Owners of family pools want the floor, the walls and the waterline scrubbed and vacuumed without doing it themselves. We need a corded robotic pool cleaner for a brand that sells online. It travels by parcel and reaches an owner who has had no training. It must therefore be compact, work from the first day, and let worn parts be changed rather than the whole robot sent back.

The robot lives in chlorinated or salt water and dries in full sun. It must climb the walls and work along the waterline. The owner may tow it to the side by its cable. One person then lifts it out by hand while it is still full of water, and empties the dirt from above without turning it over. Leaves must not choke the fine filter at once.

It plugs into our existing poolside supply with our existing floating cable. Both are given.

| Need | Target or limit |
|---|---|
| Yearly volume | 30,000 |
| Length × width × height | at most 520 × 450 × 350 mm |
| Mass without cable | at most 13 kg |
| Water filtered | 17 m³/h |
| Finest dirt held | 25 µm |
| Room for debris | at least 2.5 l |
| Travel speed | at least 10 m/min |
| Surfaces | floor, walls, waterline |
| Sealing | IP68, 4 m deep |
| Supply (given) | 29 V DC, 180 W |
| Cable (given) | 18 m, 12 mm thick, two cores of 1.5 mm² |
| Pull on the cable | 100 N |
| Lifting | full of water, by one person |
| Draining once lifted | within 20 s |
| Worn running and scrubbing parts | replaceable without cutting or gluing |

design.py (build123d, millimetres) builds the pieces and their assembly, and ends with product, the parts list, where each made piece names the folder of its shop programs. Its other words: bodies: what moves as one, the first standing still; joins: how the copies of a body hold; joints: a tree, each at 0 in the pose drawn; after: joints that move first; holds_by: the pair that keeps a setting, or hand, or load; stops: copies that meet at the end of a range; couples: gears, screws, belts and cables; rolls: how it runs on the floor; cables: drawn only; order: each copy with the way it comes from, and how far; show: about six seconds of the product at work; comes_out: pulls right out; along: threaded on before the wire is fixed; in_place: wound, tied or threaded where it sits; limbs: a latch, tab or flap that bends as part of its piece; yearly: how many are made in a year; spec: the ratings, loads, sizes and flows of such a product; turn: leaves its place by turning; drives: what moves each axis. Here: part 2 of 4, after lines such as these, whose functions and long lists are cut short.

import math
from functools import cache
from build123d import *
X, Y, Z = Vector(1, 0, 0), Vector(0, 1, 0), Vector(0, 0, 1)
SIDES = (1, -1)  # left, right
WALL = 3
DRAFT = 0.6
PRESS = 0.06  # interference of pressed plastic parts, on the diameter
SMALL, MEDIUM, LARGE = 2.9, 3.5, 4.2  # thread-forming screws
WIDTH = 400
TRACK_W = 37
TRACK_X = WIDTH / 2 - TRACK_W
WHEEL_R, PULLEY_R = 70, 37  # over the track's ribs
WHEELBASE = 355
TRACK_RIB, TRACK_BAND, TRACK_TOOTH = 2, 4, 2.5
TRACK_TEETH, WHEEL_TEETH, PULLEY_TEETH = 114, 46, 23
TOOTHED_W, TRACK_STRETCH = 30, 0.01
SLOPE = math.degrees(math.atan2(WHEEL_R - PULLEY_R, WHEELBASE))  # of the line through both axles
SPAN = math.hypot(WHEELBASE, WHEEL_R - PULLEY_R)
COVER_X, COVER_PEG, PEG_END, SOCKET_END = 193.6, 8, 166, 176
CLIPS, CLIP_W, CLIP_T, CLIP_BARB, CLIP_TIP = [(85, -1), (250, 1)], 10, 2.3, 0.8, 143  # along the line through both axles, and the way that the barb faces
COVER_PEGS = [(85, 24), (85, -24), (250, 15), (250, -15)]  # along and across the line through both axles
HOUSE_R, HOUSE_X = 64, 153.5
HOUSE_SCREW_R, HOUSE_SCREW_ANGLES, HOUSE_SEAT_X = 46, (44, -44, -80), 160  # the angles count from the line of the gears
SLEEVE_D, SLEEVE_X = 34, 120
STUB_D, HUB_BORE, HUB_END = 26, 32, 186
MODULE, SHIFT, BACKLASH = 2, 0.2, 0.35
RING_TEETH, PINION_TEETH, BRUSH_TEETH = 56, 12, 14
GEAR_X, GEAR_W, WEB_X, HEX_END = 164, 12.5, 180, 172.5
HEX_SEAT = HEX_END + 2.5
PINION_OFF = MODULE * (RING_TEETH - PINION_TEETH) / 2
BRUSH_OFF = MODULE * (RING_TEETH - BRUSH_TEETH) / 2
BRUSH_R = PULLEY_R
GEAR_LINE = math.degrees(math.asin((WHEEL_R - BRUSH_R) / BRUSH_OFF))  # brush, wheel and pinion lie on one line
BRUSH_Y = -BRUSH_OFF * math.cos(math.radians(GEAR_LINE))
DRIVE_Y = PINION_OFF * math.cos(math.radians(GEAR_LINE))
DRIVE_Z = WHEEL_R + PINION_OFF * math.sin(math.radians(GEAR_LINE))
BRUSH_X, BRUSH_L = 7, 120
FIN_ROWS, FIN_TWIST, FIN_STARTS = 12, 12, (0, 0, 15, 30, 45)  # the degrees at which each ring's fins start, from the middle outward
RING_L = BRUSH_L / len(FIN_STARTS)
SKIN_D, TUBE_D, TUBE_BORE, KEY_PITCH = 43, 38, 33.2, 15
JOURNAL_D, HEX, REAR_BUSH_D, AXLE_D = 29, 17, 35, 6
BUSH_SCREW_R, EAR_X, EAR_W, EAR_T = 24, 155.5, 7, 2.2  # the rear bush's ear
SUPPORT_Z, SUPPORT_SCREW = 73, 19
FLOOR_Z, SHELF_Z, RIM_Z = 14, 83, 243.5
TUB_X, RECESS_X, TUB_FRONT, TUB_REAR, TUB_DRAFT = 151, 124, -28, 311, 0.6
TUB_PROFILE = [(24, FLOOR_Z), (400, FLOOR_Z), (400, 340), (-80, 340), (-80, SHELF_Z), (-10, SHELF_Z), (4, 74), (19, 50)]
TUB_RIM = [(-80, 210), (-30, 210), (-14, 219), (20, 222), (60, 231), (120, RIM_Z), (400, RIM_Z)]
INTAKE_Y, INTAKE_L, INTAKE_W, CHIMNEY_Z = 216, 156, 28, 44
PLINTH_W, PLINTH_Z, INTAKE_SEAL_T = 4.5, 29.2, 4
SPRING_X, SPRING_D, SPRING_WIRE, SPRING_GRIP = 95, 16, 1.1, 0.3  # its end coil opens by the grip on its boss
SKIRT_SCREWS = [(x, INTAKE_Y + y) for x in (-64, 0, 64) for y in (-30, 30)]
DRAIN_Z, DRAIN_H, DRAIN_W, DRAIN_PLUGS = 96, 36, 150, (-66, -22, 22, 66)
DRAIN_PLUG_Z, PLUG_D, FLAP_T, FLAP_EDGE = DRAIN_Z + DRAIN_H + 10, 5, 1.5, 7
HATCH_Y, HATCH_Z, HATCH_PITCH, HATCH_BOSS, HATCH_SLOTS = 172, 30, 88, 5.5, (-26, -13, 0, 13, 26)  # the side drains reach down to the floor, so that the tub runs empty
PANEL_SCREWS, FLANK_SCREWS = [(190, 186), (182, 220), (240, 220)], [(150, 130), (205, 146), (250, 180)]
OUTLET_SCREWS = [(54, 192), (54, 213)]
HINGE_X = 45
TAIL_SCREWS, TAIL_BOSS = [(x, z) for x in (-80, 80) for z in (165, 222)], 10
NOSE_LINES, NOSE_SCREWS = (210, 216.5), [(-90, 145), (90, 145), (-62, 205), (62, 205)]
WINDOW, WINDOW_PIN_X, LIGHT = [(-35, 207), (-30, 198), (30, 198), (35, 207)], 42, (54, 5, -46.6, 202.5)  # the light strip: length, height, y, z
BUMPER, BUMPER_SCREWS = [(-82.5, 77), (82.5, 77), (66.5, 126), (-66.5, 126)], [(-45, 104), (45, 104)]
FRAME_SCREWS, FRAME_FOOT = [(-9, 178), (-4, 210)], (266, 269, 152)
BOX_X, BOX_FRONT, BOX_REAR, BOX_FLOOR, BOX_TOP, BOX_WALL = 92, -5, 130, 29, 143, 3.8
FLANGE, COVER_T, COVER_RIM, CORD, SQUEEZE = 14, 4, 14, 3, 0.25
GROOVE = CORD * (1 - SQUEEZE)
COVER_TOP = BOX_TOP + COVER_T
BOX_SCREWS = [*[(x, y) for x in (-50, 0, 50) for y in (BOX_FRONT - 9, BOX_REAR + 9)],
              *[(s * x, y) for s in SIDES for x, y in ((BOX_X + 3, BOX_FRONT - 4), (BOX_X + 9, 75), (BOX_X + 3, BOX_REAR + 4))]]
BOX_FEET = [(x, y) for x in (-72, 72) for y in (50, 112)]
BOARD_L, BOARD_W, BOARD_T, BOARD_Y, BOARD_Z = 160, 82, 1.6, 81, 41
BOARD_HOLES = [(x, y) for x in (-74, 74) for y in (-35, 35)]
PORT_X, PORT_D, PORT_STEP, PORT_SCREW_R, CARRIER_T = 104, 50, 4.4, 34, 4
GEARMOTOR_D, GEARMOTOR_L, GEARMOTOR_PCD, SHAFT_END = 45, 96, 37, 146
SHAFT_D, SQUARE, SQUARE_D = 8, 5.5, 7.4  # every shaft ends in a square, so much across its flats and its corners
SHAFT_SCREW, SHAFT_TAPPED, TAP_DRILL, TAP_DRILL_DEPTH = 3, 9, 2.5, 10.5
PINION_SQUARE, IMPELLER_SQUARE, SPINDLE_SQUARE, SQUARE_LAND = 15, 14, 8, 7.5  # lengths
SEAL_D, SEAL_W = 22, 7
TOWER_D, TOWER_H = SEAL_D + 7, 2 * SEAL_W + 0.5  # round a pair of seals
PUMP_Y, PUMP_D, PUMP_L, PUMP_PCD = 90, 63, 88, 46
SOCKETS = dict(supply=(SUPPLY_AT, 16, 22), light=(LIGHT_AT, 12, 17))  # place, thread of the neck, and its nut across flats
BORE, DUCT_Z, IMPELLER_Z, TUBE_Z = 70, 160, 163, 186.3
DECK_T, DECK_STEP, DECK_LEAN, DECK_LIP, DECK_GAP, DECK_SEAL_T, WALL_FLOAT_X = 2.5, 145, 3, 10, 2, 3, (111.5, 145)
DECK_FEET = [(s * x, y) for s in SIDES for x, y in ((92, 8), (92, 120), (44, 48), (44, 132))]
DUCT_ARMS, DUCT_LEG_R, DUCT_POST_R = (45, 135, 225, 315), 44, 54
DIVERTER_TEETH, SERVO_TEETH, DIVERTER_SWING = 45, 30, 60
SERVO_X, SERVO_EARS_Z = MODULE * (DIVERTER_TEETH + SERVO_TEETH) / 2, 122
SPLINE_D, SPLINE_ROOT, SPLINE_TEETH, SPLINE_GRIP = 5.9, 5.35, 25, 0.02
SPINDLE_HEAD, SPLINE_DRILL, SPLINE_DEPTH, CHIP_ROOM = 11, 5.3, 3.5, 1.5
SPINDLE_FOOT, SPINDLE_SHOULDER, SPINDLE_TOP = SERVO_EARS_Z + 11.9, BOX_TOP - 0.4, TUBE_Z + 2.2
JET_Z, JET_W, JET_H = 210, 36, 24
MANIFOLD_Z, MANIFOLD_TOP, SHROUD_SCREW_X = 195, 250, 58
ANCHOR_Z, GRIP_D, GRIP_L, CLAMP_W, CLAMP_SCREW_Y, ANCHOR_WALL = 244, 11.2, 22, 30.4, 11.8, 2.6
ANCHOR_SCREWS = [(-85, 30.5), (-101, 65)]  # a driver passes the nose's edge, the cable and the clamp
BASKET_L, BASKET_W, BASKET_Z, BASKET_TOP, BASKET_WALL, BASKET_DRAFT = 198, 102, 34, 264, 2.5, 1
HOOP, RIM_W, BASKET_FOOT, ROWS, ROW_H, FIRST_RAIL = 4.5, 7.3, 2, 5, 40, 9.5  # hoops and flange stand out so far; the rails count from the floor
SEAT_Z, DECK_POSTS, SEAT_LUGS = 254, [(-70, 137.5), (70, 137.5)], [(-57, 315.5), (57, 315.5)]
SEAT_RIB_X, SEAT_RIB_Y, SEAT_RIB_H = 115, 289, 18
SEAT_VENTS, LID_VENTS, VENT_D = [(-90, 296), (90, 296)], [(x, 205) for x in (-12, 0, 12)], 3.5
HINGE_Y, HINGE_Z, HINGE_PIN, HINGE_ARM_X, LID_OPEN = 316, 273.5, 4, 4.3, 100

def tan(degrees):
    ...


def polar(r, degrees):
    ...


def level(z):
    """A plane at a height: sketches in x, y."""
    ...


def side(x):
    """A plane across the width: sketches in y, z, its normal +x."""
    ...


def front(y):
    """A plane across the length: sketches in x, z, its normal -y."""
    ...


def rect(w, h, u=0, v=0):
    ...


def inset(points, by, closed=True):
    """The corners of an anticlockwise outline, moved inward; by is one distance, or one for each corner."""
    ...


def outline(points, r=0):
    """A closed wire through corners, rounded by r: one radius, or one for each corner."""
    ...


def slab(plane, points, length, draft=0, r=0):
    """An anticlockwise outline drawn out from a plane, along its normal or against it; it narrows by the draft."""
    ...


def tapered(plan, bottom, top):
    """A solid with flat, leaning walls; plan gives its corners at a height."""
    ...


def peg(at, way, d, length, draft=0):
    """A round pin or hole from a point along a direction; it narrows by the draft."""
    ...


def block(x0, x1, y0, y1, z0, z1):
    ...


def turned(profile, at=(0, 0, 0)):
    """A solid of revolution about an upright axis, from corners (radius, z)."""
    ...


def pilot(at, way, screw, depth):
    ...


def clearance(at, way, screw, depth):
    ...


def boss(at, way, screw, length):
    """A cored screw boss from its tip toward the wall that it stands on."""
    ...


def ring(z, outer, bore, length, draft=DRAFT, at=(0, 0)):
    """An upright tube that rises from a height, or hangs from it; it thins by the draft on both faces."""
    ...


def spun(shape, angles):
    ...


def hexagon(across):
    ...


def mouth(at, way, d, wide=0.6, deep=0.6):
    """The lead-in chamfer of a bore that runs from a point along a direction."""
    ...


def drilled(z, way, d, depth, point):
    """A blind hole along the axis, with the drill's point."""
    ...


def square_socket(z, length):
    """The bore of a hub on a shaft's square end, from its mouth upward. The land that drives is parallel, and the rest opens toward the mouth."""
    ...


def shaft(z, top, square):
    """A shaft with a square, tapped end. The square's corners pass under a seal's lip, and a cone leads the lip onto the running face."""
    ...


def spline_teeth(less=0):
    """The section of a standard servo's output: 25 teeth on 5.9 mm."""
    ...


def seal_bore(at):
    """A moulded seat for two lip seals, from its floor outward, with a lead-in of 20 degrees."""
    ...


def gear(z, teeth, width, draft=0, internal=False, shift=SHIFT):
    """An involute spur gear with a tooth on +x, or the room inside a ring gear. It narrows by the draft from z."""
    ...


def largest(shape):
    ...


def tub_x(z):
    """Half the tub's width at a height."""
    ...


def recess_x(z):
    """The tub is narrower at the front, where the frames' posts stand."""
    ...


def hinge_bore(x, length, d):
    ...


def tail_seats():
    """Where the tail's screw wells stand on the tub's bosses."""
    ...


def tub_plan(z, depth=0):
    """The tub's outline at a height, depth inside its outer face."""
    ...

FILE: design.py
def tub(depth):
    return tapered(lambda z: tub_plan(z, depth), 0, 300) & slab(side(-200), inset(TUB_PROFILE, depth), 400)


def on_axle_line(along, across):
    """y and z of a point that is measured from the front axle toward the rear one."""
    (cy, cz), (ny, nz) = polar(along, -SLOPE), polar(across, 90 - SLOPE)
    return cy + ny, WHEEL_R + cz + nz


def house_screws():
    return [(y, WHEEL_R + z) for y, z in (polar(HOUSE_SCREW_R, GEAR_LINE + a) for a in HOUSE_SCREW_ANGLES)]


def support_screws():
    return [y + k * SUPPORT_SCREW for y in (BRUSH_Y, WHEELBASE) for k in (-1, 1)]


def clip_place(along, way):
    """A plane in line with a side cover's clip, at z = 0 of the cover's frame: x toward its barb."""
    return Plane((along, 0, 0), x_dir=(way, 0, 0))


def clip_catch(along):
    """Where a clip's barb lies against the inside of the tub."""
    return tub_x(on_axle_line(along, 0)[1]) - WALL - 0.2


def clip_window(along, way):
    """Its edge stands in the clip's notch, and behind the clip there is room to bend it free."""
    near, far = along + way * (CLIP_T / 2 - CLIP_BARB + 0.15), along - way * (CLIP_T / 2 + CLIP_BARB + 0.5)
    return slab(side(TUB_X - 5), [on_axle_line(a, b) for a, b in rect(abs(near - far), CLIP_W + 1, (near + far) / 2, 0)], 12)


def intake(by):
    """The intake's outline, so far outside its slot."""
    return inset(rect(INTAKE_L, INTAKE_W, 0, INTAKE_Y), -by)


def intake_mouth(more=0):
    """The intake is wider under the plinth that carries its seal."""
    return slab(level(FLOOR_Z), intake(PLINTH_W + more), PLINTH_Z - WALL + more - FLOOR_Z, DRAFT, r=3 + PLINTH_W + more)


def rear_bush_seat():
    """The collar's bore, the notch for the bush's ear, and the hole for its screw."""
    at = TRACK_X - 2, WHEELBASE, PULLEY_R
    notch = slab(side(EAR_X), rect(EAR_W + 0.3, 8, WHEELBASE, PULLEY_R + REAR_BUSH_D / 2 + 1), 6, -1)
    return peg(at, -X, REAR_BUSH_D, 14, DRAFT) + [mouth(at, -X, REAR_BUSH_D), notch, pilot((EAR_X, WHEELBASE, PULLEY_R + BUSH_SCREW_R), -X, SMALL, 9)]


@cache
def make_chassis():
    top, both = SHELF_Z + WALL, lambda shapes: [*shapes, *(s.mirror(Plane.YZ) for s in shapes)]
    envelope = slab(front(400), [(-tub_x(0), 0), (tub_x(0), 0), (tub_x(99), 99), (-tub_x(99), 99)], 200)
    fender = slab(level(SHELF_Z), [(-160, 268), (160, 268), (160, 350), (60, 382), (-60, 382), (-160, 350)], 6)
    fender &= slab(side(-170), [(260, SHELF_Z), (390, SHELF_Z), (390, top - 0.7), (260, top + 0.8)], 340)
    cheek = slab(side(140), [(255, FLOOR_Z), (378, FLOOR_Z), (380, 50), (350, SHELF_Z + 1), (255, SHELF_Z + 1)], 20, r=[0, 20, 20, 0, 0])
    cheek &= slab(front(400), [(TUB_X - 2, 10), (160, 10), (160, 90), (TUB_X - 2.9, 90)], 200)
    shelf = slab(side(-62), [(-51, SHELF_Z), (-20, SHELF_Z), (-20, top + 0.2), (-51, top - 0.2)], 124)
    wall = lambda y, z: recess_x(z) if y < 0 else tub_x(z)
    out = lambda y, z, d, x: peg((x, y, z), -X, d, x - wall(y, z) + 1, -DRAFT)
    webs = [slab(side(RECESS_X), rect(11, 2.8, y + 8, z), TUB_X - RECESS_X - 2, DRAFT) for y, z in house_screws() if y < 0]  # they brace the long boss in the recess
    lugs = [slab(front(y + 4), rect(7.8, 16, x, RIM_Z - 5.5), 9, -DRAFT) for x, y in SEAT_LUGS]
    through = lambda y, z, screw: clearance((RECESS_X - 5 if y < 0 else TUB_X - 5, y, z), X, screw, 12)
    with BuildPart() as chassis:
        add([tub(0), shelf, *lugs, *both(webs), *(s & envelope for s in (fender, *both([cheek])))])
        add([tub(WALL), slab(side(-200), [*TUB_RIM, (400, 350), (-80, 350)], 400)], mode=Mode.SUBTRACT)
        # floor: intake chimney on its plinth, seats for the springs and the motor unit's feet, bosses for the skirt and for the brush supports
        add([slab(level(FLOOR_Z + 1), intake(2.7 + by), z - FLOOR_Z - 1, DRAFT, r=5.7 + by) for by, z in ((0, CHIMNEY_Z), (PLINTH_W, PLINTH_Z))])
        add([ring(FLOOR_Z + WALL, 15, 9.6, 3, 10, at) for at in BOX_FEET])
        add([ring(FLOOR_Z + WALL, SPRING_D - 2 * SPRING_WIRE + SPRING_GRIP, 8.6, 7, 3, (s * SPRING_X, INTAKE_Y)) for s in SIDES])
        add([peg((x, y, FLOOR_Z + 1), Z, 8, 11, DRAFT) for x, y in SKIRT_SCREWS])
        add([peg((0, y, SUPPORT_Z), Z, 7.8, 11, -DRAFT) for y in support_screws()])
        # sides: rear axle collar, bosses for its bush, the wheel house and the drain cover, sockets for the side cover, ribs
        sockets = [on_axle_line(*p) for p in COVER_PEGS]
        hatch = [(HATCH_Y + k * HATCH_PITCH / 2, HATCH_Z) for k in (-1, 1)]
        bush_boss = slab(side(EAR_X), rect(EAR_W, 2 * EAR_W, WHEELBASE, PULLEY_R + BUSH_SCREW_R - EAR_W / 2), TUB_X - 1 - EAR_X, -DRAFT, r=3.4)
        add(both([out(WHEELBASE, PULLEY_R, REAR_BUSH_D + 5.4, TRACK_X - 2), bush_boss, *(out(y, z, 8.8, HOUSE_SEAT_X) for y, z in house_screws()),
                  *(out(y, z, 7.4, tub_x(z) + HATCH_BOSS) for y, z in hatch),
                  *(out(y, z, COVER_PEG + 4.2, SOCKET_END) for y, z in sockets), *(slab(side(TUB_X - 1), rect(2, 44, y, 52), 7, DRAFT) for y in (104, 114, 232))]))
        add(both([rear_bush_seat(), peg((TUB_X - 3, DRIVE_Y, DRIVE_Z), X, SLEEVE_D + 0.4, 12), slab(side(TUB_X - 5), rect(JET_W, JET_H, PUMP_Y, JET_Z), 12, r=3),
                  slab(side(TUB_X - 5), rect(40, 8, PUMP_Y, DUCT_Z + 4.5), 12, r=2), *(clip_window(*clip) for clip in CLIPS),  # drain for the deck, windows for the clips
                  *(slab(side(TUB_X - 5), rect(9, 22, HATCH_Y + y, HATCH_Z), 12, r=2.5) for y in HATCH_SLOTS),  # the bars between them back the side flap
                  *(pilot((HOUSE_SEAT_X, y, z), -X, LARGE, max(13, HOUSE_SEAT_X - wall(y, z) - 2)) for y, z in house_screws()),
                  *(peg((SOCKET_END, y, z), -X, COVER_PEG, SOCKET_END - tub_x(z), DRAFT) for y, z in sockets), *(pilot((tub_x(z) + HATCH_BOSS, y, z), -X, MEDIUM, 10) for y, z in hatch),
                  *(through(y, z, MEDIUM) for y, z in PANEL_SCREWS + FLANK_SCREWS), *(through(y, z, LARGE) for y, z in FRAME_SCREWS), *(through(y, z, SMALL) for y, z in OUTLET_SCREWS)]), mode=Mode.SUBTRACT)
        add([intake_mouth(), slab(level(FLOOR_Z), intake(0), 40, -DRAFT, r=3), *(pilot((x, y, FLOOR_Z + 12), -Z, MEDIUM, 12) for x, y in SKIRT_SCREWS), *(clearance((x, y, FLOOR_Z), Z, LARGE, WALL) for x, y in BOX_FEET),
             *(pilot((0, y, SUPPORT_Z), Z, MEDIUM, 10.6) for y in support_screws())], mode=Mode.SUBTRACT)
        # front and rear walls: bosses for the tail, screw holes, the quick-drain grille, the holes for its flap's plugs and a notch for the light's lead
        add([peg(at, -Y, 7.6, TAIL_BOSS + 1, -DRAFT) for at in tail_seats()])
        add([*(clearance((x, TUB_FRONT + 5, z), -Y, screw, 10) for screw, holes in ((MEDIUM, NOSE_SCREWS), (LARGE, BUMPER_SCREWS)) for x, z in holes),
             *(pilot(at, -Y, MEDIUM, TAIL_BOSS + 1.2) for at in tail_seats()), *(pilot((*at, RIM_Z), -Z, MEDIUM, 11.5) for at in SEAT_LUGS),
             *(slab(front(TUB_REAR + 5), rect(11, DRAIN_H, k * DRAIN_W / 10, DRAIN_Z + DRAIN_H / 2), 10, r=2.5) for k in (-4.5, -3.5, -2.5, -1.5, -0.5, 0.5, 1.5, 2.5, 3.5, 4.5)),
             *(peg((x, TUB_REAR - 5, DRAIN_PLUG_Z), Y, PLUG_D, 10) for x in DRAIN_PLUGS), slab(front(TUB_FRONT + 5), rect(8, 20, 0, LIGHT[3] + 5), 10, r=3)], mode=Mode.SUBTRACT)
    return chassis.part


def step_y(z):
    """The front face of the deck's step, which leans back."""
    return DECK_STEP + DECK_LEAN * (z - DUCT_Z) / (RIM_Z - DUCT_Z)


def deck_edge(margin):
    """Seen from the side, the lip along the deck's edge and up its step, less a margin."""
    low, high, behind, ahead = DUCT_Z - DECK_LIP + margin, DUCT_Z - margin, DECK_T - margin, DECK_T - DECK_LIP + margin
    return slab(side(-170), [(-40, low), (step_y(low) + behind, low), (step_y(RIM_Z) + behind, RIM_Z), (step_y(RIM_Z) + ahead, RIM_Z), (step_y(high) + ahead, high), (-40, high)], 340)


def within_tub(depth):
    return tapered(lambda z: tub_plan(z, depth), 100, 300)


@cache
def make_deck():
    """It shuts the front of the tub round the pump's inlet. Its step and two posts carry the front of the basket's seat."""
    low, edge, top = DUCT_Z - DECK_T, WALL + DECK_GAP, RIM_Z + 1
    with BuildPart() as deck:
        add(deck_edge(0) & within_tub(edge))
        add(slab(level(low), tub_plan(low, edge + 2.4), -DECK_LIP, -DRAFT), mode=Mode.SUBTRACT)
        add(slab(side(-170), [(100, DUCT_Z), (DECK_STEP, DUCT_Z), (step_y(top), top), (100, top)], 340) & within_tub(edge + 2.2), mode=Mode.SUBTRACT)
        # feet on the motor cover, kerbs for the floats, and the cored posts
        add([ring(low, 8.4, 4, COVER_TOP - low, at=at) for at in DECK_FEET])
        add([slab(level(DUCT_Z), rect(2, 18, s * x, PUMP_Y + k * 37), 6, DRAFT) for s in SIDES for k in SIDES for x in (WALL_FLOAT_X[0] - 1.2, WALL_FLOAT_X[1] + 1.2)])
        add([peg((*at, RIM_Z), -Z, 10, RIM_Z - DUCT_Z, -DRAFT) for at in DECK_POSTS])
        add([*(peg((*at, low), Z, 7, RIM_Z - 14 - low, DRAFT) for at in DECK_POSTS), *(pilot((*at, RIM_Z), -Z, MEDIUM, 11.5) for at in DECK_POSTS)], mode=Mode.SUBTRACT)
        add([peg((0, PUMP_Y, low), Z, BORE + 3.6, DECK_T), peg((SERVO_X, PUMP_Y, low), Z, TOWER_D + 0.3, DECK_T),
             *(peg((*at, low), Z, 8.4, DECK_T) for at in about_pump(DUCT_LEG_R, DUCT_ARMS) + ANCHOR_SCREWS), *(peg((*at, low), Z, nut + 9.4, DECK_T) for at, _, nut in SOCKETS.values())], mode=Mode.SUBTRACT)
    return deck.part


@cache
def make_deck_seal():
    """Sponge tape on the deck's lip, 8 mm wide; the tub squeezes it by a third."""
    with BuildPart() as seal:
        add(deck_edge(1) & within_tub(WALL + DECK_GAP - DECK_SEAL_T))
        add(within_tub(WALL + DECK_GAP), mode=Mode.SUBTRACT)
    return seal.part


def seat_plan(depth, y):
    """The tub's rim behind y, depth inside its outer face."""
    corners = tub_plan(RIM_Z, depth)[4:8]
    return [(corners[0][0], y), *corners, (corners[-1][0], y)]


@cache
def make_seat():
    """It lies on the tub's rim and the deck's step, and the basket's flange lies on its collar: suction tightens both joints. Its ears carry the lid."""
    top, opening, lip = RIM_Z + DECK_T, basket_plan(-HOOP - 0.5, RIM_Z), seat_plan(WALL + 0.3, step_y(RIM_Z) + DECK_T + 0.3)
    toe = INTAKE_Y + basket_plan(1 - RIM_W, top)[2][1]
    ear = [(toe, top), (HINGE_Y + 5, top), (HINGE_Y + 4, HINGE_Z + 4), (HINGE_Y - 3, HINGE_Z + 4), (HINGE_Y - 12, top + SEAT_RIB_H - 1), (SEAT_RIB_Y, top + SEAT_RIB_H - 1),
           (SEAT_RIB_Y, SEAT_Z - 1), (toe, SEAT_Z - 1)]
    rib = [(-150, top), (150, top), (150, top + 3), (SEAT_RIB_X + 3, top + SEAT_RIB_H), (-SEAT_RIB_X - 3, top + SEAT_RIB_H), (-150, top + 3)]
    side_rib = [(DECK_STEP + 7, top), (SEAT_RIB_Y, top), (SEAT_RIB_Y, top + SEAT_RIB_H - 1), (INTAKE_Y, top + SEAT_RIB_H - 1), (DECK_STEP + 7, top + 3)]
    with BuildPart() as seat:
        add([slab(level(RIM_Z), seat_plan(0, step_y(RIM_Z)), DECK_T), slab(level(RIM_Z), rect(2 * SEAT_LUGS[1][0] + 12, 20, 0, HINGE_Y - 4), DECK_T, r=4)])
        add([slab(level(RIM_Z), rect(13, 20, x, y + 4), DECK_T, r=4) for x, y in DECK_POSTS])
        add(slab(level(RIM_Z), lip, -3, 3) - slab(level(RIM_Z), inset(lip, 2.2), -3, -3))
        add([slab(side(s * HINGE_X - 3), ear, 6, r=[0, 0, 3.4, 3.4, 0, 0, 0, 0]) & slab(level(top), rect(4.3, 100, s * HINGE_X, HINGE_Y), 35, DRAFT) for s in SIDES])
        # three ribs take a push on the open lid from the ears to the tub's sides and the deck's step
        add(slab(front(SEAT_RIB_Y + 3), rib, 6) & slab(level(top), rect(320, 3.8, 0, SEAT_RIB_Y), SEAT_RIB_H, DRAFT))
        add([slab(side(s * SEAT_RIB_X - 3), side_rib, 6) & slab(level(top), rect(3, 200, s * SEAT_RIB_X, INTAKE_Y), SEAT_RIB_H, DRAFT) for s in SIDES])
        with Locations((0, INTAKE_Y)):
            add(slab(level(top), basket_plan(-RIM_W, top), SEAT_Z - top, DRAFT, r=3.5 + RIM_W))
            add(slab(level(RIM_Z), opening, 12, -BASKET_DRAFT, r=4 + HOOP), mode=Mode.SUBTRACT)
        add([*(hinge_bore(s * HINGE_X, 6, HINGE_PIN) for s in SIDES), *(clearance((*at, RIM_Z), Z, MEDIUM, DECK_T) for at in DECK_POSTS + SEAT_LUGS)], mode=Mode.SUBTRACT)
        add([peg((*at, RIM_Z), Z, VENT_D, DECK_T) for at in SEAT_VENTS], mode=Mode.SUBTRACT)  # wet cloth passes no air, so the tub vents here
    return seat.part


@cache
def make_intake_seal():
    """A ring of sponge, stretched round the chimney; the foot of the basket's inlet sinks into it."""
    with BuildPart() as seal:
        add(slab(level(0), intake(2.3 + PLINTH_W), INTAKE_SEAL_T, r=5.3 + PLINTH_W))
        add(slab(level(0), intake(2.3), INTAKE_SEAL_T, r=5.3), mode=Mode.SUBTRACT)
    return seal.part


@cache
def make_wall_float():
    """It stands on the deck against the tub's side, under a jet, and arches over the deck's drain."""
    y0, y1, top, half = 15, DECK_STEP - 0.5, 238, JET_W / 2 + 3.2
    section = [(y0, DUCT_Z), (PUMP_Y - 22, DUCT_Z), (PUMP_Y - 18, DUCT_Z + 8), (PUMP_Y + 18, DUCT_Z + 8), (PUMP_Y + 22, DUCT_Z), (y1, DUCT_Z), (y1, top + 12), (PUMP_Y + half, top + 12),
               (PUMP_Y + half, MANIFOLD_Z - 0.2), (PUMP_Y - half, MANIFOLD_Z - 0.2), (PUMP_Y - half, top), (y0, top - 12)]
    with BuildPart() as float_:
        add(slab(level(0), section, WALL_FLOAT_X[1] - WALL_FLOAT_X[0], 1, r=2))
    return float_.part


@cache
def make_skirt():
    """Soft, slit wings sweep the dirt in toward the intake, whichever way the robot runs. Ahead of the intake and behind it the way is open."""
    slant, pitch, root = 34, 18.5, INTAKE_L / 2 + PLINTH_W + 4
    wing = lambda angle: [slab(Plane((root, 0, -2), x_dir=(*polar(1, angle), 0), z_dir=Z), rect(pitch - 1.5, 1.8, 4 + pitch * (k + 0.5), 0), -10, 2) for k in range(3)]
    with BuildPart() as skirt:
        add(slab(level(0), rect(284, 78), -2.5, r=8))
        for angle in (slant, -slant):
            add([turn for lip in wing(angle) for turn in spun(lip, (0, 180))])
        add([slab(level(0), rect(INTAKE_L + 2 * PLINTH_W, INTAKE_W + 2 * PLINTH_W), -3, r=3 + PLINTH_W), *(clearance((x, y - INTAKE_Y, 0), -Z, MEDIUM, 3) for x, y in SKIRT_SCREWS)], mode=Mode.SUBTRACT)
    return skirt.part


def plugged_flap(width, height, plugs, wall):
    """A soft flap that hangs from a row of barbed plugs, which snap through a wall."""
    with BuildPart() as flap:
        add(slab(level(0), rect(width, height, 0, FLAP_EDGE - height / 2), -FLAP_T, r=4))
        add([turned([(0, -1), (PLUG_D / 2, -1), (PLUG_D / 2, wall), (3.2, wall), (3.2, wall + 0.8), (1.5, wall + 4), (0, wall + 4)], (x, 0, 0)) for x in plugs])
    return flap.part


@cache
def make_drain_flap():
    """The pump sucks it onto the grille; out of the pool the water pushes it open."""
    return plugged_flap(DRAIN_W + 14, DRAIN_H + 22, DRAIN_PLUGS, WALL)


@cache
def make_side_flap():
    right = [(33, -15), (33, 9), (36, 9), (36, -8), (52, -8), (52, 18)]
    with BuildPart() as flap:
        add(slab(level(0), [*right, *[(-x, y) for x, y in right[::-1]]], 1, r=1.2))
        add([peg((k * HATCH_PITCH / 2, 0, 0), Z, 7.6, 1) for k in (-1, 1)], mode=Mode.SUBTRACT)
    return flap.part


@cache
def make_drain_cover():
    """A hood that is open below: it clamps the side flap's edge and leaves it room to swing."""
    with BuildPart() as cover:
        add(slab(level(0), rect(104, 36, 0, 1), 2.5, r=4))
        add([peg((k * HATCH_PITCH / 2, 0, 0), Z, 12, HATCH_BOSS + 1.5, DRAFT) for k in (-1, 1)])
        add(slab(level(0), rect(74, 33, 0, -0.5), 9, 3, r=3))
        add(slab(level(0), rect(69, 40, 0, -6.5), 6.7, 3, r=1), mode=Mode.SUBTRACT)
        add([peg((k * HATCH_PITCH / 2, 0, 0), Z, 7.9, HATCH_BOSS - 0.95, DRAFT) + clearance((k * HATCH_PITCH / 2, 0, 0), Z, MEDIUM, 9) for k in (-1, 1)], mode=Mode.SUBTRACT)
    return cover.part


# ---------------------------------------------------------------- running gear: z is the distance from the robot's middle plane

def on_track(teeth):
    """A place in the middle of the track's band, so many teeth from its foremost point: x along it, y inward."""
    big, small = (r - TRACK_RIB - TRACK_BAND / 2 for r in (WHEEL_R, PULLEY_R))
    wrap, s = big * math.radians(90 + SLOPE), math.copysign(1, teeth)
    run = abs(teeth) * 2 * (wrap + WHEELBASE + small * math.radians(90 - SLOPE)) / TRACK_TEETH
    over = run - wrap - WHEELBASE
    centre, r, angle, ahead = (0, big, 180 + math.degrees(run / big), 0) if run < wrap else (SPAN, small, 270 + SLOPE + math.degrees(max(over, 0) / small), min(over, 0))
    return Location(X * centre + Vector(*polar(r, s * angle)), s * angle + 90) * Location((s * ahead, 0, 0))


def teardrop(z, big, small):
    """The outline round both axles, with x from the front one to the rear one."""
    lean = math.degrees(math.asin((big - small) / SPAN))
    at = lambda x, r, a: Vector(x, 0, z) + Vector(*polar(r, a))
    ends = [[at(0, big, a) for a in (90 - lean, 180, 270 + lean)], [at(SPAN, small, a) for a in (lean - 90, 0, 90 - lean)]]
    return Wire([Edge.make_three_point_arc(*ends[0]), Edge.make_line(ends[0][2], ends[1][0]), Edge.make_three_point_arc(*ends[1]), Edge.make_line(ends[1][2], ends[0][0])])


def teardrops(*rows):
    """A solid through outlines (z, distance inside the track's ribs)."""
    return Solid.make_loft([teardrop(z, WHEEL_R - by, PULLEY_R - by) for z, by in rows], ruled=True)


@cache
def make_track():
    """An endless toothed band. It is moulded 1% short, and the stretch keeps it taut with about 25 N. It has its moulded length here, so at each end it is drawn into its wheel."""
    half, lean, end, teeth = TRACK_BAND / 2, TRACK_W * tan(DRAFT), WIDTH / 2, range(1 - TRACK_TEETH // 2, 1 + TRACK_TEETH // 2)
    rib = slab(level(TRACK_X), [(-1.5, -half - TRACK_RIB), (1.5, -half - TRACK_RIB), (3.4, 1 - half), (-3.4, 1 - half)], TRACK_W, DRAFT)
    tooth = slab(level(TRACK_X), [(-2.4, half - 1), (2.4, half - 1), (1.3, half + TRACK_TOOTH), (-1.3, half + TRACK_TOOTH)], TOOTHED_W, DRAFT)
    with BuildPart() as track:
        add(teardrops((TRACK_X, TRACK_RIB), (end, TRACK_RIB + lean)) - teardrops((TRACK_X, TRACK_RIB + TRACK_BAND), (end, TRACK_RIB + TRACK_BAND - lean)))
        add([tooth.moved(on_track(k)) for k in teeth] + [rib.moved(on_track(k)) for k in teeth[::2]])
        scale(by=1 / (1 + TRACK_STRETCH), about=((SPAN + PULLEY_R - WHEEL_R) / 2, 0, TRACK_X + TRACK_W / 2))
    return track.part


def toothed_rim(radius, teeth, z=GEAR_X - 0.5):
    """A wheel's drum from z outward, with a groove on +x for the track's teeth."""
    tip = radius - TRACK_RIB - TRACK_BAND
    root = tip - TRACK_TOOTH - 0.3
    corners = [polar(r, 360 * k / teeth + math.degrees(across / r)) for k in range(teeth) for r, across in ((tip, -2.6), (root, -1.6), (root, 1.6), (tip, 2.6))]
    return slab(level(z), corners, TRACK_X + TOOTHED_W - 0.5 - z, DRAFT)


@cache
def make_wheel():
    window = [polar(23, 29), polar(51, 15), polar(53, 45), polar(51, 75), polar(23, 61)]
    with BuildPart() as wheel:
        add(toothed_rim(WHEEL_R, WHEEL_TEETH))
        add([gear(GEAR_X - 0.5, RING_TEETH, WEB_X - GEAR_X + 0.5, DRAFT, internal=True), peg((0, 0, WEB_X + WALL), Z, 115.6, 12, -DRAFT)], mode=Mode.SUBTRACT)
        add([peg((0, 0, WEB_X + 1), -Z, HUB_BORE + 5.6, WEB_X + 1 - GEAR_X, DRAFT), peg((0, 0, WEB_X + 1), Z, HUB_BORE + 5.6, HUB_END - WEB_X - 1, DRAFT)])
        add(spun(slab(level(WEB_X + 1), rect(40.5, 2, 38, 0), WALL + 1.5, DRAFT), [a + k for a in range(0, 360, 90) for k in (-8, 8)]))
        add([peg((0, 0, GEAR_X), Z, HUB_BORE, 30, DRAFT), mouth((0, 0, GEAR_X), Z, HUB_BORE), *spun(slab(level(WEB_X), window, WALL, r=[3, 5, 40, 5, 3]), range(0, 360, 90))], mode=Mode.SUBTRACT)
    return wheel.part


def stub(play=0):
    return peg((0, 0, HOUSE_X + 1), Z, STUB_D + play, HUB_END + 0.4 - HOUSE_X - 1, DRAFT)


def journal(play=0):
    return peg((0, 0, BRUSH_X + BRUSH_L), Z, JOURNAL_D + play, GEAR_X - 1 - BRUSH_X - BRUSH_L, DRAFT)


@cache
def make_wheel_house():
    """The dish behind a front wheel: its stub axle, the front brush's holder (-x) and the drive pinion's bearing (+x), whose sleeve centres on the seal carrier."""
    plate, end, holder, brush, pinion = HOUSE_X + WALL, TRACK_X - 1, BRUSH_X + BRUSH_L + 2, Location((-BRUSH_OFF, 0, 0)), (PINION_OFF, 0)
    wells = [polar(HOUSE_SCREW_R, s * a) for a in HOUSE_SCREW_ANGLES[1:] for s in SIDES]  # it serves either side
    with BuildPart() as house:
        add([peg((0, 0, HOUSE_X), Z, 2 * HOUSE_R, WALL, DRAFT), ring(HOUSE_X, 2 * HOUSE_R, 2 * HOUSE_R - 5, end - HOUSE_X)])
        add([peg((-BRUSH_OFF, 0, HOUSE_X), -Z, JOURNAL_D + 6.4, HOUSE_X - holder, DRAFT), peg((-BRUSH_OFF, 0, HOUSE_X), -Z, JOURNAL_D + 9, HOUSE_X - holder - 9, DRAFT)])
        add([stub(), peg((-BRUSH_OFF, 0, HOUSE_X), Z, JOURNAL_D + 5, end - HOUSE_X, DRAFT), peg((*pinion, HOUSE_X), Z, 25, end - HOUSE_X, DRAFT), peg((*pinion, HOUSE_X), -Z, SLEEVE_D, HOUSE_X - SLEEVE_X, DRAFT)])
        add([peg((*at, HOUSE_X), Z, 14.6, HOUSE_SEAT_X + 2.5 - HOUSE_X, DRAFT) for at in wells])
        add(spun(slab(level(plate - 1), rect(50, 2, 37, 0), end - plate + 1, DRAFT), (-135, -96, 96, 135)))
        add(ring(HUB_END + 0.4, STUB_D - 6, 8.8, plate - HUB_END - 0.4), mode=Mode.SUBTRACT)
        add([pilot((0, 0, HUB_END + 0.4), -Z, LARGE, HUB_END - plate), *spun(slab(level(HUB_END + 0.4), rect(7, 5, 12, 0), -8, 1), range(0, 360, 90))], mode=Mode.SUBTRACT)
        add([journal(0.4).moved(brush), mouth((-BRUSH_OFF, 0, holder), Z, JOURNAL_D + 0.4), peg((*pinion, HOUSE_X), Z, 19.35, 20, -DRAFT)], mode=Mode.SUBTRACT)
        add([carrier_tower(HOUSE_X, 0.2).moved(Location(pinion)), mouth((*pinion, SLEEVE_X), Z, CARRIER_TOWER, 0.8, 1)], mode=Mode.SUBTRACT)
        add([peg((*at, HOUSE_X), Z, 9.6, HOUSE_SEAT_X - HOUSE_X, DRAFT) + clearance((*at, HOUSE_SEAT_X), Z, LARGE, 3) for at in wells], mode=Mode.SUBTRACT)
    return house.part


@cache
def make_wheel_bush():
    with BuildPart() as bush:
        add([peg((0, 0, TRACK_X - 1), Z, HUB_BORE + 5, 1.7), peg((0, 0, TRACK_X - 1), Z, HUB_BORE - 0.3, HUB_END + 0.4 - TRACK_X + 1, DRAFT)])
        add([stub(0.3), mouth((0, 0, TRACK_X - 1), Z, STUB_D + 0.2)], mode=Mode.SUBTRACT)
        add(spun(slab(level(HUB_END + 0.4), rect(3.4, 4.6, 12.2, 0), -6, 1), (0, 180)))  # lugs for the stub's slots
    return bush.part


@cache
def make_wheel_disc():
    with BuildPart() as disc:
        add(peg((0, 0, HUB_END + 0.4), Z, 44, 2.8))
        add(spun(slab(level(HUB_END + 1), rect(2.2, 4.6, 11.3, 0), -4, 1), (90, 270)))
        add(clearance((0, 0, HUB_END), Z, LARGE, 4), mode=Mode.SUBTRACT)
    return disc.part


@cache
def make_pinion():
    floor = SHAFT_END + WALL
    with BuildPart() as pinion:
        add([gear(GEAR_X, PINION_TEETH, GEAR_W, DRAFT), peg((0, 0, GEAR_X), -Z, 19.1, GEAR_X - SHAFT_END - 1, DRAFT), peg((0, 0, floor), -Z, 14, WALL + PINION_SQUARE - 1, DRAFT)])
        add([square_socket(SHAFT_END - PINION_SQUARE + 1, PINION_SQUARE - 1), peg((0, 0, floor), Z, 12.6, 30, -DRAFT), clearance((0, 0, SHAFT_END), Z, SHAFT_SCREW, WALL)], mode=Mode.SUBTRACT)
    return pinion.part


def hex_end(play=0):
    return slab(level(GEAR_X - 1), hexagon(HEX + play), HEX_END - GEAR_X + 1, DRAFT)


@cache
def make_brush_gear():
    with BuildPart() as wheel:
        add(gear(GEAR_X, BRUSH_TEETH, GEAR_W, DRAFT))
        add([hex_end(0.1), clearance((0, 0, HEX_END), Z, MEDIUM, 3), peg((0, 0, HEX_SEAT), Z, 20, 3, -3)], mode=Mode.SUBTRACT)  # its screw's head is sunk, clear of the wheel's spokes
    return wheel.part


@cache
def make_pulley():
    with BuildPart() as pulley:
        add(toothed_rim(PULLEY_R, PULLEY_TEETH, TRACK_X - 0.2))
        add(peg((0, 0, TRACK_X - 1.8), Z, 2 * PULLEY_R - 8, 1.6))  # a flange keeps the track from running off inward
        add(peg((0, 0, GEAR_X - 0.5), -Z, 50.6, 3, -DRAFT), mode=Mode.SUBTRACT)
        # two grooves core it out; the ring between them faces the bush's flange
        add([ring(GEAR_X - 0.5, outer, inner, HEX_END - GEAR_X + 0.5) for outer, inner in ((50.6, REAR_BUSH_D + 3), (REAR_BUSH_D - 2, 24))], mode=Mode.SUBTRACT)
        add([peg((0, 0, HEX_SEAT), Z, 50.2, 20, -DRAFT), hex_end(0.1), clearance((0, 0, HEX_END), Z, MEDIUM, 3)], mode=Mode.SUBTRACT)
        add(spun(slab(level(HEX_SEAT - 1), rect(18, 1.8, 17, 0), 7, DRAFT), range(0, 360, 60)))
    return pulley.part

@cache
def side_cover_blank():
    """The side cover, without the notches in its clips."""
    face, gap = WIDTH / 2, TRACK_RIB + TRACK_BAND + 0.8
    lead_in = [(CLIP_T / 2 - 1.2, CLIP_TIP - 0.1), (3, CLIP_TIP - 0.1), (3, CLIP_TIP + 7.5)]
    with BuildPart() as cover:
        add(teardrops((COVER_X, gap), (face - 2.6, gap + 0.2), (face - 0.7, gap + 1.8), (face, gap + 5)))
        add(teardrops((COVER_X, gap + 2.4), (face - 3.6, gap + 2.6), (face - 2.6, gap + 5)), mode=Mode.SUBTRACT)
        add([ring(face, 2 * r + 1.6, 2 * r - 1.6, -0.8, 10, (x, 0)) for x, r in ((0, 56), (SPAN, 23))], mode=Mode.SUBTRACT)
        # locating pegs with a fin that stops on the socket, ribs, and two clips that snap through the tub's wall
        add([ring(face - 2, COVER_PEG - 0.25 + 2 * (face - 2 - SOCKET_END) * tan(DRAFT), 3.8, PEG_END - face + 2, at=at) for at in COVER_PEGS])
        add([slab(level(face - 2), rect(3.6, 2, x + 4.8 * way, y), SOCKET_END + 0.1 - face + 2, DRAFT) for (x, y), way in zip(COVER_PEGS, (-1, -1, 1, 1))])
        add([slab(level(face - 2), [(x0 + 3, y0 - 0.8), (x1 - 3, y1 - 0.8), (x1 - 3, y1 + 0.8), (x0 + 3, y0 + 0.8)], -6, DRAFT) for (x0, y0), (x1, y1) in zip(COVER_PEGS, COVER_PEGS[2:])])
        add([clip_place(*clip) * (slab(level(CLIP_TIP), rect(CLIP_T, CLIP_W), face - 2 - CLIP_TIP, -DRAFT) - slab(front(10), lead_in, 20)) for clip in CLIPS])
    return cover.part


def clip_notches():
    return [clip_place(along, way) * block(CLIP_T / 2 - CLIP_BARB, 200, -8, 8, clip_catch(along), clip_catch(along) + WALL + 1.5) for along, way in CLIPS]


@cache
def make_side_cover():
    with BuildPart() as cover:
        add(side_cover_blank())
        add(clip_notches(), mode=Mode.SUBTRACT)
    return cover.part


def fin_ring(hand):
    """One length of a brush's soft skin. Its fins are straight, or wound to one hand so that they sweep dirt toward the middle."""
    r, top, twist = SKIN_D / 2, RING_L - 1.4, hand * FIN_TWIST
    at = lambda z, a, *points: [Vector(u, v, z).rotate(Axis.Z, a) for u, v in points]
    between = lambda *ends: Solid.make_loft([Wire.make_polygon(e) for e in ends], ruled=True)
    parts = [between(*(at(z, a, (r - 1, less - 1.3), (BRUSH_R - less, less - 0.75), (BRUSH_R - less, 0.75 - less), (r - 1, 1.3 - less)) for z, a, less in ((0, 0, 0), (top, twist, 0.25))))]
    if hand:  # a pad under each fin, which leans the other way for the mould's core
        parts.append(between(at(0, 0, (r - 1, 0), (r + 0.5, 0)) + at(0, twist, (r + 0.5, 1.6 * hand), (r - 1, 1.6 * hand)), at(top, twist, (r - 1, 0), (r + 1, 0), (r + 1, 1.2 * hand), (r - 1, 1.2 * hand))))
    with BuildPart() as brush:
        add(ring(0, SKIN_D, TUBE_D - 0.7, RING_L))
        for part in parts:
            add(spun(part, range(0, 360, 360 // FIN_ROWS)))
        add(spun(slab(level(0), rect(2, 1.6, TUBE_D / 2 - 0.3, 0), RING_L, -DRAFT), range(0, 360, KEY_PITCH)), mode=Mode.SUBTRACT)  # grooves for the tube's keys
    return brush.part


@cache
def make_straight_fins():
    return fin_ring(0)


@cache
def make_left_fins():
    return fin_ring(1)


@cache
def make_right_fins():
    return fin_ring(-1)


def tube_bore(z, way, length, play=0):
    """The tapered bore of a brush tube from one of its ends, or the plug that is pressed into it."""
    return peg((0, 0, z), way, TUBE_BORE + play, length, DRAFT)


@cache
def make_brush_tube():
    end = BRUSH_X + BRUSH_L
    with BuildPart() as tube:
        add([peg((0, 0, BRUSH_X), Z, TUBE_D, BRUSH_L), slab(level(BRUSH_X), rect(TUBE_D + 1.2, 1.4), BRUSH_L)])  # two keys drive the rings of fins
        add([tube_bore(BRUSH_X, Z, BRUSH_L / 2), tube_bore(end, -Z, BRUSH_L / 2)], mode=Mode.SUBTRACT)
        add(spun(slab(level(end - 6), rect(3, 1.8, TUBE_BORE / 2 - 0.6, 0), 6 - BRUSH_L / 2, -DRAFT), range(0, 360, 90)))  # keys for the adapter's slots
    return tube.part


@cache
def make_adapter():
    z = BRUSH_X + BRUSH_L
    with BuildPart() as adapter:
        add([tube_bore(z, -Z, 16, PRESS), peg((0, 0, z), Z, REAR_BUSH_D - 0.8, 1.6), journal(), hex_end()])
        add([peg((0, 0, z - 16), Z, 27.4, 13.5, DRAFT), peg((0, 0, z - 3), Z, 24.4, GEAR_X - z - 1, DRAFT), pilot((0, 0, HEX_END), -Z, MEDIUM, 15)], mode=Mode.SUBTRACT)
        add([peg((*polar(5.7, a), HEX_END), -Z, 3.2, 10, DRAFT) for a in range(0, 360, 60)] + spun(slab(level(z - 16), rect(8, 2.6, TUBE_BORE / 2 - 1, 0), 11, 1), range(0, 360, 90)), mode=Mode.SUBTRACT)
    return adapter.part


@cache
def make_idle_end():
    """A taper plug, like the adapter; each is trapped by its collar, and neither carries torque by its fit."""
    with BuildPart() as end:
        add([peg((0, 0, BRUSH_X - 2), Z, TUBE_D + 3, 2), tube_bore(BRUSH_X, Z, 16, PRESS)])
        add([ring(BRUSH_X + 16, 27.4, 11.4, -15), peg((0, 0, BRUSH_X - 2), Z, AXLE_D + 0.15, 20, -DRAFT)], mode=Mode.SUBTRACT)
        add([peg((*polar(11.2, a), BRUSH_X - 2), Z, 4, 3) for a in range(0, 360, 90)], mode=Mode.SUBTRACT)  # the tube floods and drains here
    return end.part


@cache
def make_rear_bush():
    """It slips into the chassis's collar and is screwed on by its ear, so that it takes the brush's thrust both ways."""
    root, tip = REAR_BUSH_D / 2 - 1, BUSH_SCREW_R + EAR_W / 2
    ear = rect(tip - root, EAR_W, (tip + root) / 2, 0)
    with BuildPart() as bush:
        add([peg((0, 0, TRACK_X - 2), -Z, REAR_BUSH_D - 0.3, TRACK_X - 4 - BRUSH_X - BRUSH_L, DRAFT), peg((0, 0, TRACK_X - 2), Z, REAR_BUSH_D + 5, 2)])
        add(slab(level(EAR_X + EAR_T), ear, -EAR_T, 1, r=[0, 3.4, 3.4, 0]))  # it lies deep in the collar's notch, so that the screw's head clears the pulley
        add(slab(level(EAR_X + EAR_T), ear, 6, -3), mode=Mode.SUBTRACT)  # the flange is open over it
        add([journal(0.4), mouth((0, 0, BRUSH_X + BRUSH_L + 2), Z, JOURNAL_D + 0.4), clearance((BUSH_SCREW_R, 0, EAR_X), Z, SMALL, EAR_T)], mode=Mode.SUBTRACT)
    return bush.part


@cache
def make_support():
    """The support between two brush halves, about their axis; +y is up."""
    top, half = SUPPORT_Z - BRUSH_R, 4.6
    plate = [(-13, -13), (13, -13), (13, 12), (8, top - 2), (-8, top - 2), (-13, 12)]
    rim = lambda way: slab(level(0), plate, way * half, DRAFT, r=[12.9, 12.9, 8, 0, 0, 8]) - slab(level(way * 1.3), inset(plate, 2.2), way * half, -DRAFT, r=[10.7, 10.7, 6, 1, 1, 6])
    with BuildPart() as support:
        for way in (1, -1):
            add([rim(way), slab(level(0), rect(2 * SUPPORT_SCREW + 11, 3.5, 0, top - 1.75), way * half, DRAFT), peg((0, 0, 0), Z * way, 12, half, DRAFT)])
        add([peg((0, 0, -half), Z, AXLE_D, 2 * half), *support_holes()], mode=Mode.SUBTRACT)
    return support.part


def support_holes():
    return [clearance((k * SUPPORT_SCREW, SUPPORT_Z - BRUSH_R + 1, 0), -Y, MEDIUM, 6) for k in (-1, 1)]


# ---------------------------------------------------------------- motor unit, pump and jets

def box_plan(by=0):
    return rect(2 * (BOX_X + by), BOX_REAR - BOX_FRONT + 2 * by, 0, (BOX_FRONT + BOX_REAR) / 2)


def box_body(depth):
    """The motor housing below its flange, depth inside its outer face; its front steps back over the brush."""
    profile = [(31, BOX_FLOOR), (200, BOX_FLOOR), (200, 200), (-30, 200), (-30, 118), (26, 62)]
    return slab(level(BOX_TOP), box_plan(-depth), BOX_FLOOR - BOX_TOP - 1, DRAFT, r=11 - depth) & slab(side(-120), inset(profile, depth), 240)


def port_screws():
    return [(DRIVE_Y + y, DRIVE_Z + z) for y, z in (polar(PORT_SCREW_R, a) for a in (135, 315))]


def port():
    """The bore for a drive's seal carrier, and the step for its O-ring, each with a lead-in."""
    at = (PORT_X, DRIVE_Y, DRIVE_Z)
    step = Vector(at) - X * PORT_STEP
    return peg(at, -X, PORT_D + 0.4, 22, DRAFT) + [peg(at, -X, PORT_D + 4, PORT_STEP, DRAFT), mouth(at, -X, PORT_D + 4, 0.55, 1.5), mouth(step, -X, PORT_D + 0.3, 0.3, 0.3)]


@cache
def make_housing():
    both, under = lambda shapes: [*shapes, *(s.mirror(Plane.YZ) for s in shapes)], BOX_TOP - 4.3
    with BuildPart() as housing:
        add([box_body(0), slab(level(BOX_TOP), box_plan(FLANGE), under - BOX_TOP, DRAFT, r=18)])
        add(Solid.make_loft([level(under) * outline(box_plan(FLANGE - 0.1), 17.9), level(under - 0.3) * outline(box_plan(-1), 10)], ruled=True))
        add([peg((x, y, under + 1), -Z, 9, 13, DRAFT) for x, y in BOX_SCREWS] + [peg((x, y, BOX_FLOOR + 1), -Z, 9.4, BOX_FLOOR + 1 - FLOOR_Z - WALL, DRAFT) for x, y in BOX_FEET])
        add(both([peg((PORT_X, DRIVE_Y, DRIVE_Z), -X, PORT_D + 9.4, 19, -DRAFT), *(peg((PORT_X, y, z), -X, 9, 18, -DRAFT) for y, z in port_screws())]))
        add([box_body(BOX_WALL), *both([port(), *(pilot((PORT_X, y, z), -X, LARGE, 11) for y, z in port_screws())])], mode=Mode.SUBTRACT)
        add(slab(level(BOX_TOP), box_plan(2.6), -GROOVE, r=13.6) - slab(level(BOX_TOP), box_plan(-1.6), -CORD, r=9.4), mode=Mode.SUBTRACT)
        add([boss((x, BOARD_Y + y, BOARD_Z), -Z, SMALL, BOARD_Z - BOX_FLOOR - BOX_WALL + 0.5) for x, y in BOARD_HOLES])
        add([pilot((x, y, BOX_TOP), -Z, LARGE, 14) for x, y in BOX_SCREWS] + [pilot((x, y, FLOOR_Z + WALL), Z, LARGE, 11.5) for x, y in BOX_FEET], mode=Mode.SUBTRACT)
    return housing.part


def about_pump(r, angles):
    return [(x, PUMP_Y + y) for x, y in (polar(r, a) for a in angles)]


SERVO_HOLES = [(SERVO_X + x, PUMP_Y + y) for x in (-5, 5) for y in (-34.85, 14.65)]
PUMP_SCREWS = about_pump(PUMP_PCD / 2, (0, 90, 180, 270))


@cache
def make_motor_cover():
    pump, servo, spine = (0, PUMP_Y), (SERVO_X, PUMP_Y), [Vector(ANCHOR_SCREWS[0][0], BOX_FRONT - 3), *(Vector(*at) for at in ANCHOR_SCREWS)]
    with BuildPart() as cover:
        add(slab(level(BOX_TOP), box_plan(FLANGE), COVER_T, DRAFT, r=18))
        # its rim locates it, and keeps it flat on the O-ring between the screws
        add(slab(level(BOX_TOP), box_plan(-BOX_WALL - 0.3), -COVER_RIM, 1, r=7) - slab(level(BOX_TOP), box_plan(-BOX_WALL - 2.6), -COVER_RIM, -DRAFT, r=4.7))
        add([peg((*at, COVER_TOP), Z, TOWER_D, TOWER_H, DRAFT) for at in (pump, servo)])
        add([boss((*at, DUCT_Z), -Z, MEDIUM, DUCT_Z - COVER_TOP) for at in about_pump(DUCT_LEG_R, DUCT_ARMS) + ANCHOR_SCREWS])
        add([boss((*at, SERVO_EARS_Z + 2.5), Z, MEDIUM, BOX_TOP - SERVO_EARS_Z - 2.5) for at in SERVO_HOLES])
        add([slab(level(COVER_TOP), rect(*size), 5, DRAFT) for size in ((176, 2.4, 0, 38), (2.4, 44, -30, 16), (2.4, 44, 30, 16), (2.4, 90, -54, 83))])
        add([slab(Plane(a + Z * COVER_TOP, x_dir=b - a, z_dir=Z), rect((b - a).length - 5, 2.6, (b - a).length / 2, 0), 9, DRAFT) for a, b in zip(spine, spine[1:])])  # ribs spread the cable's pull
        # the sockets stand level with the deck, and their nuts lie in pockets
        add([peg((*at, DUCT_Z), -Z, nut + 9, DUCT_Z - COVER_TOP, -DRAFT) for at, _, nut in SOCKETS.values()])
        add([slab(Plane((*at, DUCT_Z - COVER_T)), hexagon(nut + 0.4), BOX_TOP + COVER_T - DUCT_Z, -DRAFT) + peg((*at, DUCT_Z - COVER_T), Z, d + 0.3, COVER_T, -DRAFT)
             for at, d, nut in SOCKETS.values()], mode=Mode.SUBTRACT)
        add([seal_bore((*pump, COVER_TOP)), peg((*pump, BOX_TOP), Z, 14.1, COVER_T), seal_bore((*servo, COVER_TOP)), peg((*servo, BOX_TOP), Z, SHAFT_D + 0.2, COVER_T),
             *(peg((*at, BOX_TOP), Z, 4.3, COVER_T) for at in PUMP_SCREWS), *(clearance((*at, BOX_TOP), Z, LARGE, COVER_T) for at in BOX_SCREWS)], mode=Mode.SUBTRACT)
    return cover.part


BEARING_SEAT, BEARING_X, SEALS_X, CARRIER_TOWER = 21.99, PORT_X + 2.2, PORT_X + 11.2, SEAL_D + 6.6
GEARMOTOR_SCREWS = [polar(GEARMOTOR_PCD / 2, a) for a in range(45, 360, 90)]


def bearing_mouth():
    return mouth((0, 0, PORT_X), Z, BEARING_SEAT, 0.5, 0.8)


def carrier_tower(end, play=0):
    """The carrier's tower round its bearing and seals; with play, the bore of the wheel house's sleeve."""
    return peg((0, 0, PORT_X), Z, CARRIER_TOWER + play, end - PORT_X, DRAFT)


@cache
def make_carrier():
    """It carries a gear motor, its shaft's ball bearing and two lip seals, and closes a port of the housing."""
    with BuildPart() as carrier:
        add([peg((0, 0, PORT_X), Z, 62, CARRIER_T, DRAFT), slab(level(PORT_X), rect(2 * PORT_SCREW_R + 11, 11), CARRIER_T, DRAFT, r=5.4)])
        add([ring(PORT_X, PORT_D, GEARMOTOR_D + 0.2, -9) + ring(PORT_X - 9, PORT_D - 18 * tan(DRAFT), GEARMOTOR_D + 0.2 + 18 * tan(DRAFT), -1, 25), carrier_tower(SEALS_X + TOWER_H)])
        add([peg((0, 0, PORT_X), Z, BEARING_SEAT, BEARING_X + 7 - PORT_X), bearing_mouth(), peg((0, 0, PORT_X), Z, 18, 20), seal_bore((0, 0, SEALS_X))], mode=Mode.SUBTRACT)
        add([*(peg((*at, PORT_X), Z, 3.3, CARRIER_T) for at in GEARMOTOR_SCREWS), *(clearance((k * PORT_SCREW_R, 0, PORT_X), Z, LARGE, CARRIER_T) for k in (1, -1))], mode=Mode.SUBTRACT)
    return carrier.part


BLADE_SPAN, BLADE_R, BLADE_Z = 72, BORE / 2 - 1, IMPELLER_Z + 9
BLADE_LEADS = 30, 54  # mm a turn, at the leading and at the trailing edge
BLADE_T, BLADE_EDGE = 2.2, 1  # thickness in its middle and at both edges
IMPELLER_HUB, IMPELLER_H = TOWER_D - 1, 21


def blade(inner, outer, floor=None):
    """An impeller blade: a left-hand helix that steepens over its span and thins toward both edges. With a floor, the room from that height up to its middle."""
    (first, last), sections = BLADE_LEADS, []
    for a in range(0, BLADE_SPAN + 1, 12):
        along = a / BLADE_SPAN
        z = BLADE_Z + (first + (last - first) * along / 2) * a / 360
        half = (BLADE_EDGE + (BLADE_T - BLADE_EDGE) * 4 * along * (1 - along)) / 2
        low, high = (floor, z) if floor else (z - half, z + half)
        section = Plane.XZ * outline([(inner, low), (outer, low), (outer, high), (inner, high)])
        sections.append(section.rotate(Axis((0, 0, z), X), 3 * (1 - 2 * along)).rotate(Axis.Z, -a))  # both ends have draft
    return Solid.make_loft(sections)


def hub_pocket():
    """The hub is cored from below; two vents let the air out."""
    outer, inner, depth = IMPELLER_HUB - 4, 12.4, IMPELLER_H - 2.5
    pocket = largest(ring(IMPELLER_Z, outer, inner, depth, 1.5))
    pocket = pocket.fillet(0.8, pocket.edges().group_by(Axis.Z)[-1])
    return pocket + spun(peg(((outer + inner) / 4, 0, IMPELLER_Z), Z, 2.4, IMPELLER_H, 1), (90, 270))


@cache
def make_impeller():
    """Its hub carries on the tower round the shaft's seals, so that no water runs back along the blades' roots."""
    foot, r = (0, 0, IMPELLER_Z), IMPELLER_HUB / 2
    with BuildPart() as impeller:
        add(peg(foot, Z, IMPELLER_HUB, IMPELLER_H, 1))
        add(spun(blade(r - 1, r + 5, IMPELLER_Z - 1) & peg(foot, Z, IMPELLER_HUB + 0.2, IMPELLER_H, -1), range(0, 360, 90)))  # under a blade the hub leans the other way
        add(spun(blade(r - 1, BLADE_R + 2) & peg(foot, Z, 2 * BLADE_R, IMPELLER_H), range(0, 360, 90)))
        add(hub_pocket(), mode=Mode.SUBTRACT)
        add([square_socket(IMPELLER_Z, IMPELLER_SQUARE), clearance((0, 0, IMPELLER_Z), Z, SHAFT_SCREW, 20), peg((0, 0, IMPELLER_Z + IMPELLER_SQUARE + WALL), Z, 7.4, 5, -DRAFT)], mode=Mode.SUBTRACT)
    return impeller.part


@cache
def make_pump_duct():
    """The ring round the impeller, on the pump's axis. Its posts carry the manifold, and its eye sits over the servo's seals and guides its shaft."""
    top, eye, cup = TUBE_Z - 0.2, SPINDLE_TOP - SPINDLE_SQUARE - 1.5, COVER_TOP + TOWER_H + 0.5
    with BuildPart() as duct:
        add(peg((0, 0, DUCT_Z), Z, BORE + 6.6, top - DUCT_Z, DRAFT))
        add([*spun(slab(level(DUCT_Z), rect(26, 11, 46.5, 0), 3.5, DRAFT, r=5), DUCT_ARMS), slab(level(DUCT_Z), rect(30, 12, 48, 0), 3.5, DRAFT)])
        add([slab(level(DUCT_Z), rect(36, 2.4, 54, 0), 16, DRAFT), peg((SERVO_X, 0, DUCT_Z), Z, SHAFT_D + 6.6, eye - DUCT_Z, DRAFT), peg((SERVO_X, 0, DUCT_Z), Z, TOWER_D + 6, cup + WALL - DUCT_Z, DRAFT)])
        add([boss((*polar(DUCT_POST_R, a), MANIFOLD_Z), -Z, MEDIUM, MANIFOLD_Z - DUCT_Z - 3) for a in DUCT_ARMS])
        add([turned([(0, DUCT_Z), (BORE / 2 + 1.8, DUCT_Z), (BORE / 2 + 0.3, DUCT_Z + 3), (BORE / 2, top), (0, top)]), peg((SERVO_X, 0, eye), -Z, SHAFT_D + 0.2, eye - DUCT_Z, -DRAFT)], mode=Mode.SUBTRACT)
        add(peg((SERVO_X, 0, DUCT_Z), Z, TOWER_D + 0.3, cup - DUCT_Z, 5), mode=Mode.SUBTRACT)
        add([clearance((*polar(DUCT_LEG_R, a), DUCT_Z), Z, MEDIUM, 4) for a in DUCT_ARMS], mode=Mode.SUBTRACT)
    return duct.part


def tube_outside(play=0):
    return peg((0, 0, TUBE_Z), Z, BORE + 5.6 + play, JET_Z + JET_H / 2 + 3 + play - TUBE_Z, DRAFT)


def timing_mark(r, angle=0):
    """A dimple in each gear of the diverter's drive; the two meet when the servo stands in its middle."""
    return peg((*polar(r, angle), TUBE_Z + 7), -Z, 1.6, 0.5)


@cache
def make_diverter():
    """The water tube. Its window faces the front, and the servo swings it to the left or the right jet."""
    window = [(0, 0), polar(60, -90 - DIVERTER_SWING), (0, -80), polar(60, DIVERTER_SWING - 90)]
    with BuildPart() as tube:
        add(gear(TUBE_Z, DIVERTER_TEETH, 7, shift=0))
        add(peg((0, 0, TUBE_Z + 2.6), Z, BORE + 10.4, 6, -DRAFT), mode=Mode.SUBTRACT)
        add(tube_outside())
        add([peg((0, 0, TUBE_Z), Z, BORE + 0.6, 50, DRAFT), slab(level(JET_Z - JET_H / 2), window, 40, -1), timing_mark(MODULE * DIVERTER_TEETH / 2 - 1.5)], mode=Mode.SUBTRACT)
    return tube.part


@cache
def make_servo_gear():
    neck = SPINDLE_TOP - SPINDLE_SQUARE + 0.5
    with BuildPart() as wheel:
        add([gear(TUBE_Z, SERVO_TEETH, 7, shift=0).rotate(Axis.Z, 180 / SERVO_TEETH), peg((0, 0, TUBE_Z), -Z, 13.6, TUBE_Z - neck, DRAFT)])
        add([ring(TUBE_Z + 7, 50.4, 14, -4.4), *(peg((*polar(16, a), TUBE_Z), Z, 10, 3) for a in range(0, 360, 60)), timing_mark(26.4, 180)], mode=Mode.SUBTRACT)
        add([square_socket(neck, SPINDLE_TOP - neck), clearance((0, 0, SPINDLE_TOP), Z, SHAFT_SCREW, 3), peg((0, 0, SPINDLE_TOP + 2.5), Z, 7.4, 3, -DRAFT)], mode=Mode.SUBTRACT)
    return wheel.part


@cache
def make_servo_shaft():
    """Its broached socket is a push fit on the servo's spline, and its head lies under the motor cover."""
    with BuildPart() as spindle:
        add([peg((0, 0, SPINDLE_FOOT), Z, SPINDLE_HEAD, SPINDLE_SHOULDER - SPINDLE_FOOT), shaft(SPINDLE_SHOULDER, SPINDLE_TOP, SPINDLE_SQUARE)])
        add(drilled(SPINDLE_FOOT, Z, SPLINE_DRILL, SPLINE_DEPTH + CHIP_ROOM, 140), mode=Mode.SUBTRACT)
        add(slab(level(SPINDLE_FOOT), spline_teeth(SPLINE_GRIP), SPLINE_DEPTH), mode=Mode.SUBTRACT)
    return spindle.part


def clamp_screw_holes(length=6):
    return [clearance((1, s * CLAMP_SCREW_Y, ANCHOR_Z - GRIP_L / 2), -X, SMALL, length) for s in SIDES]
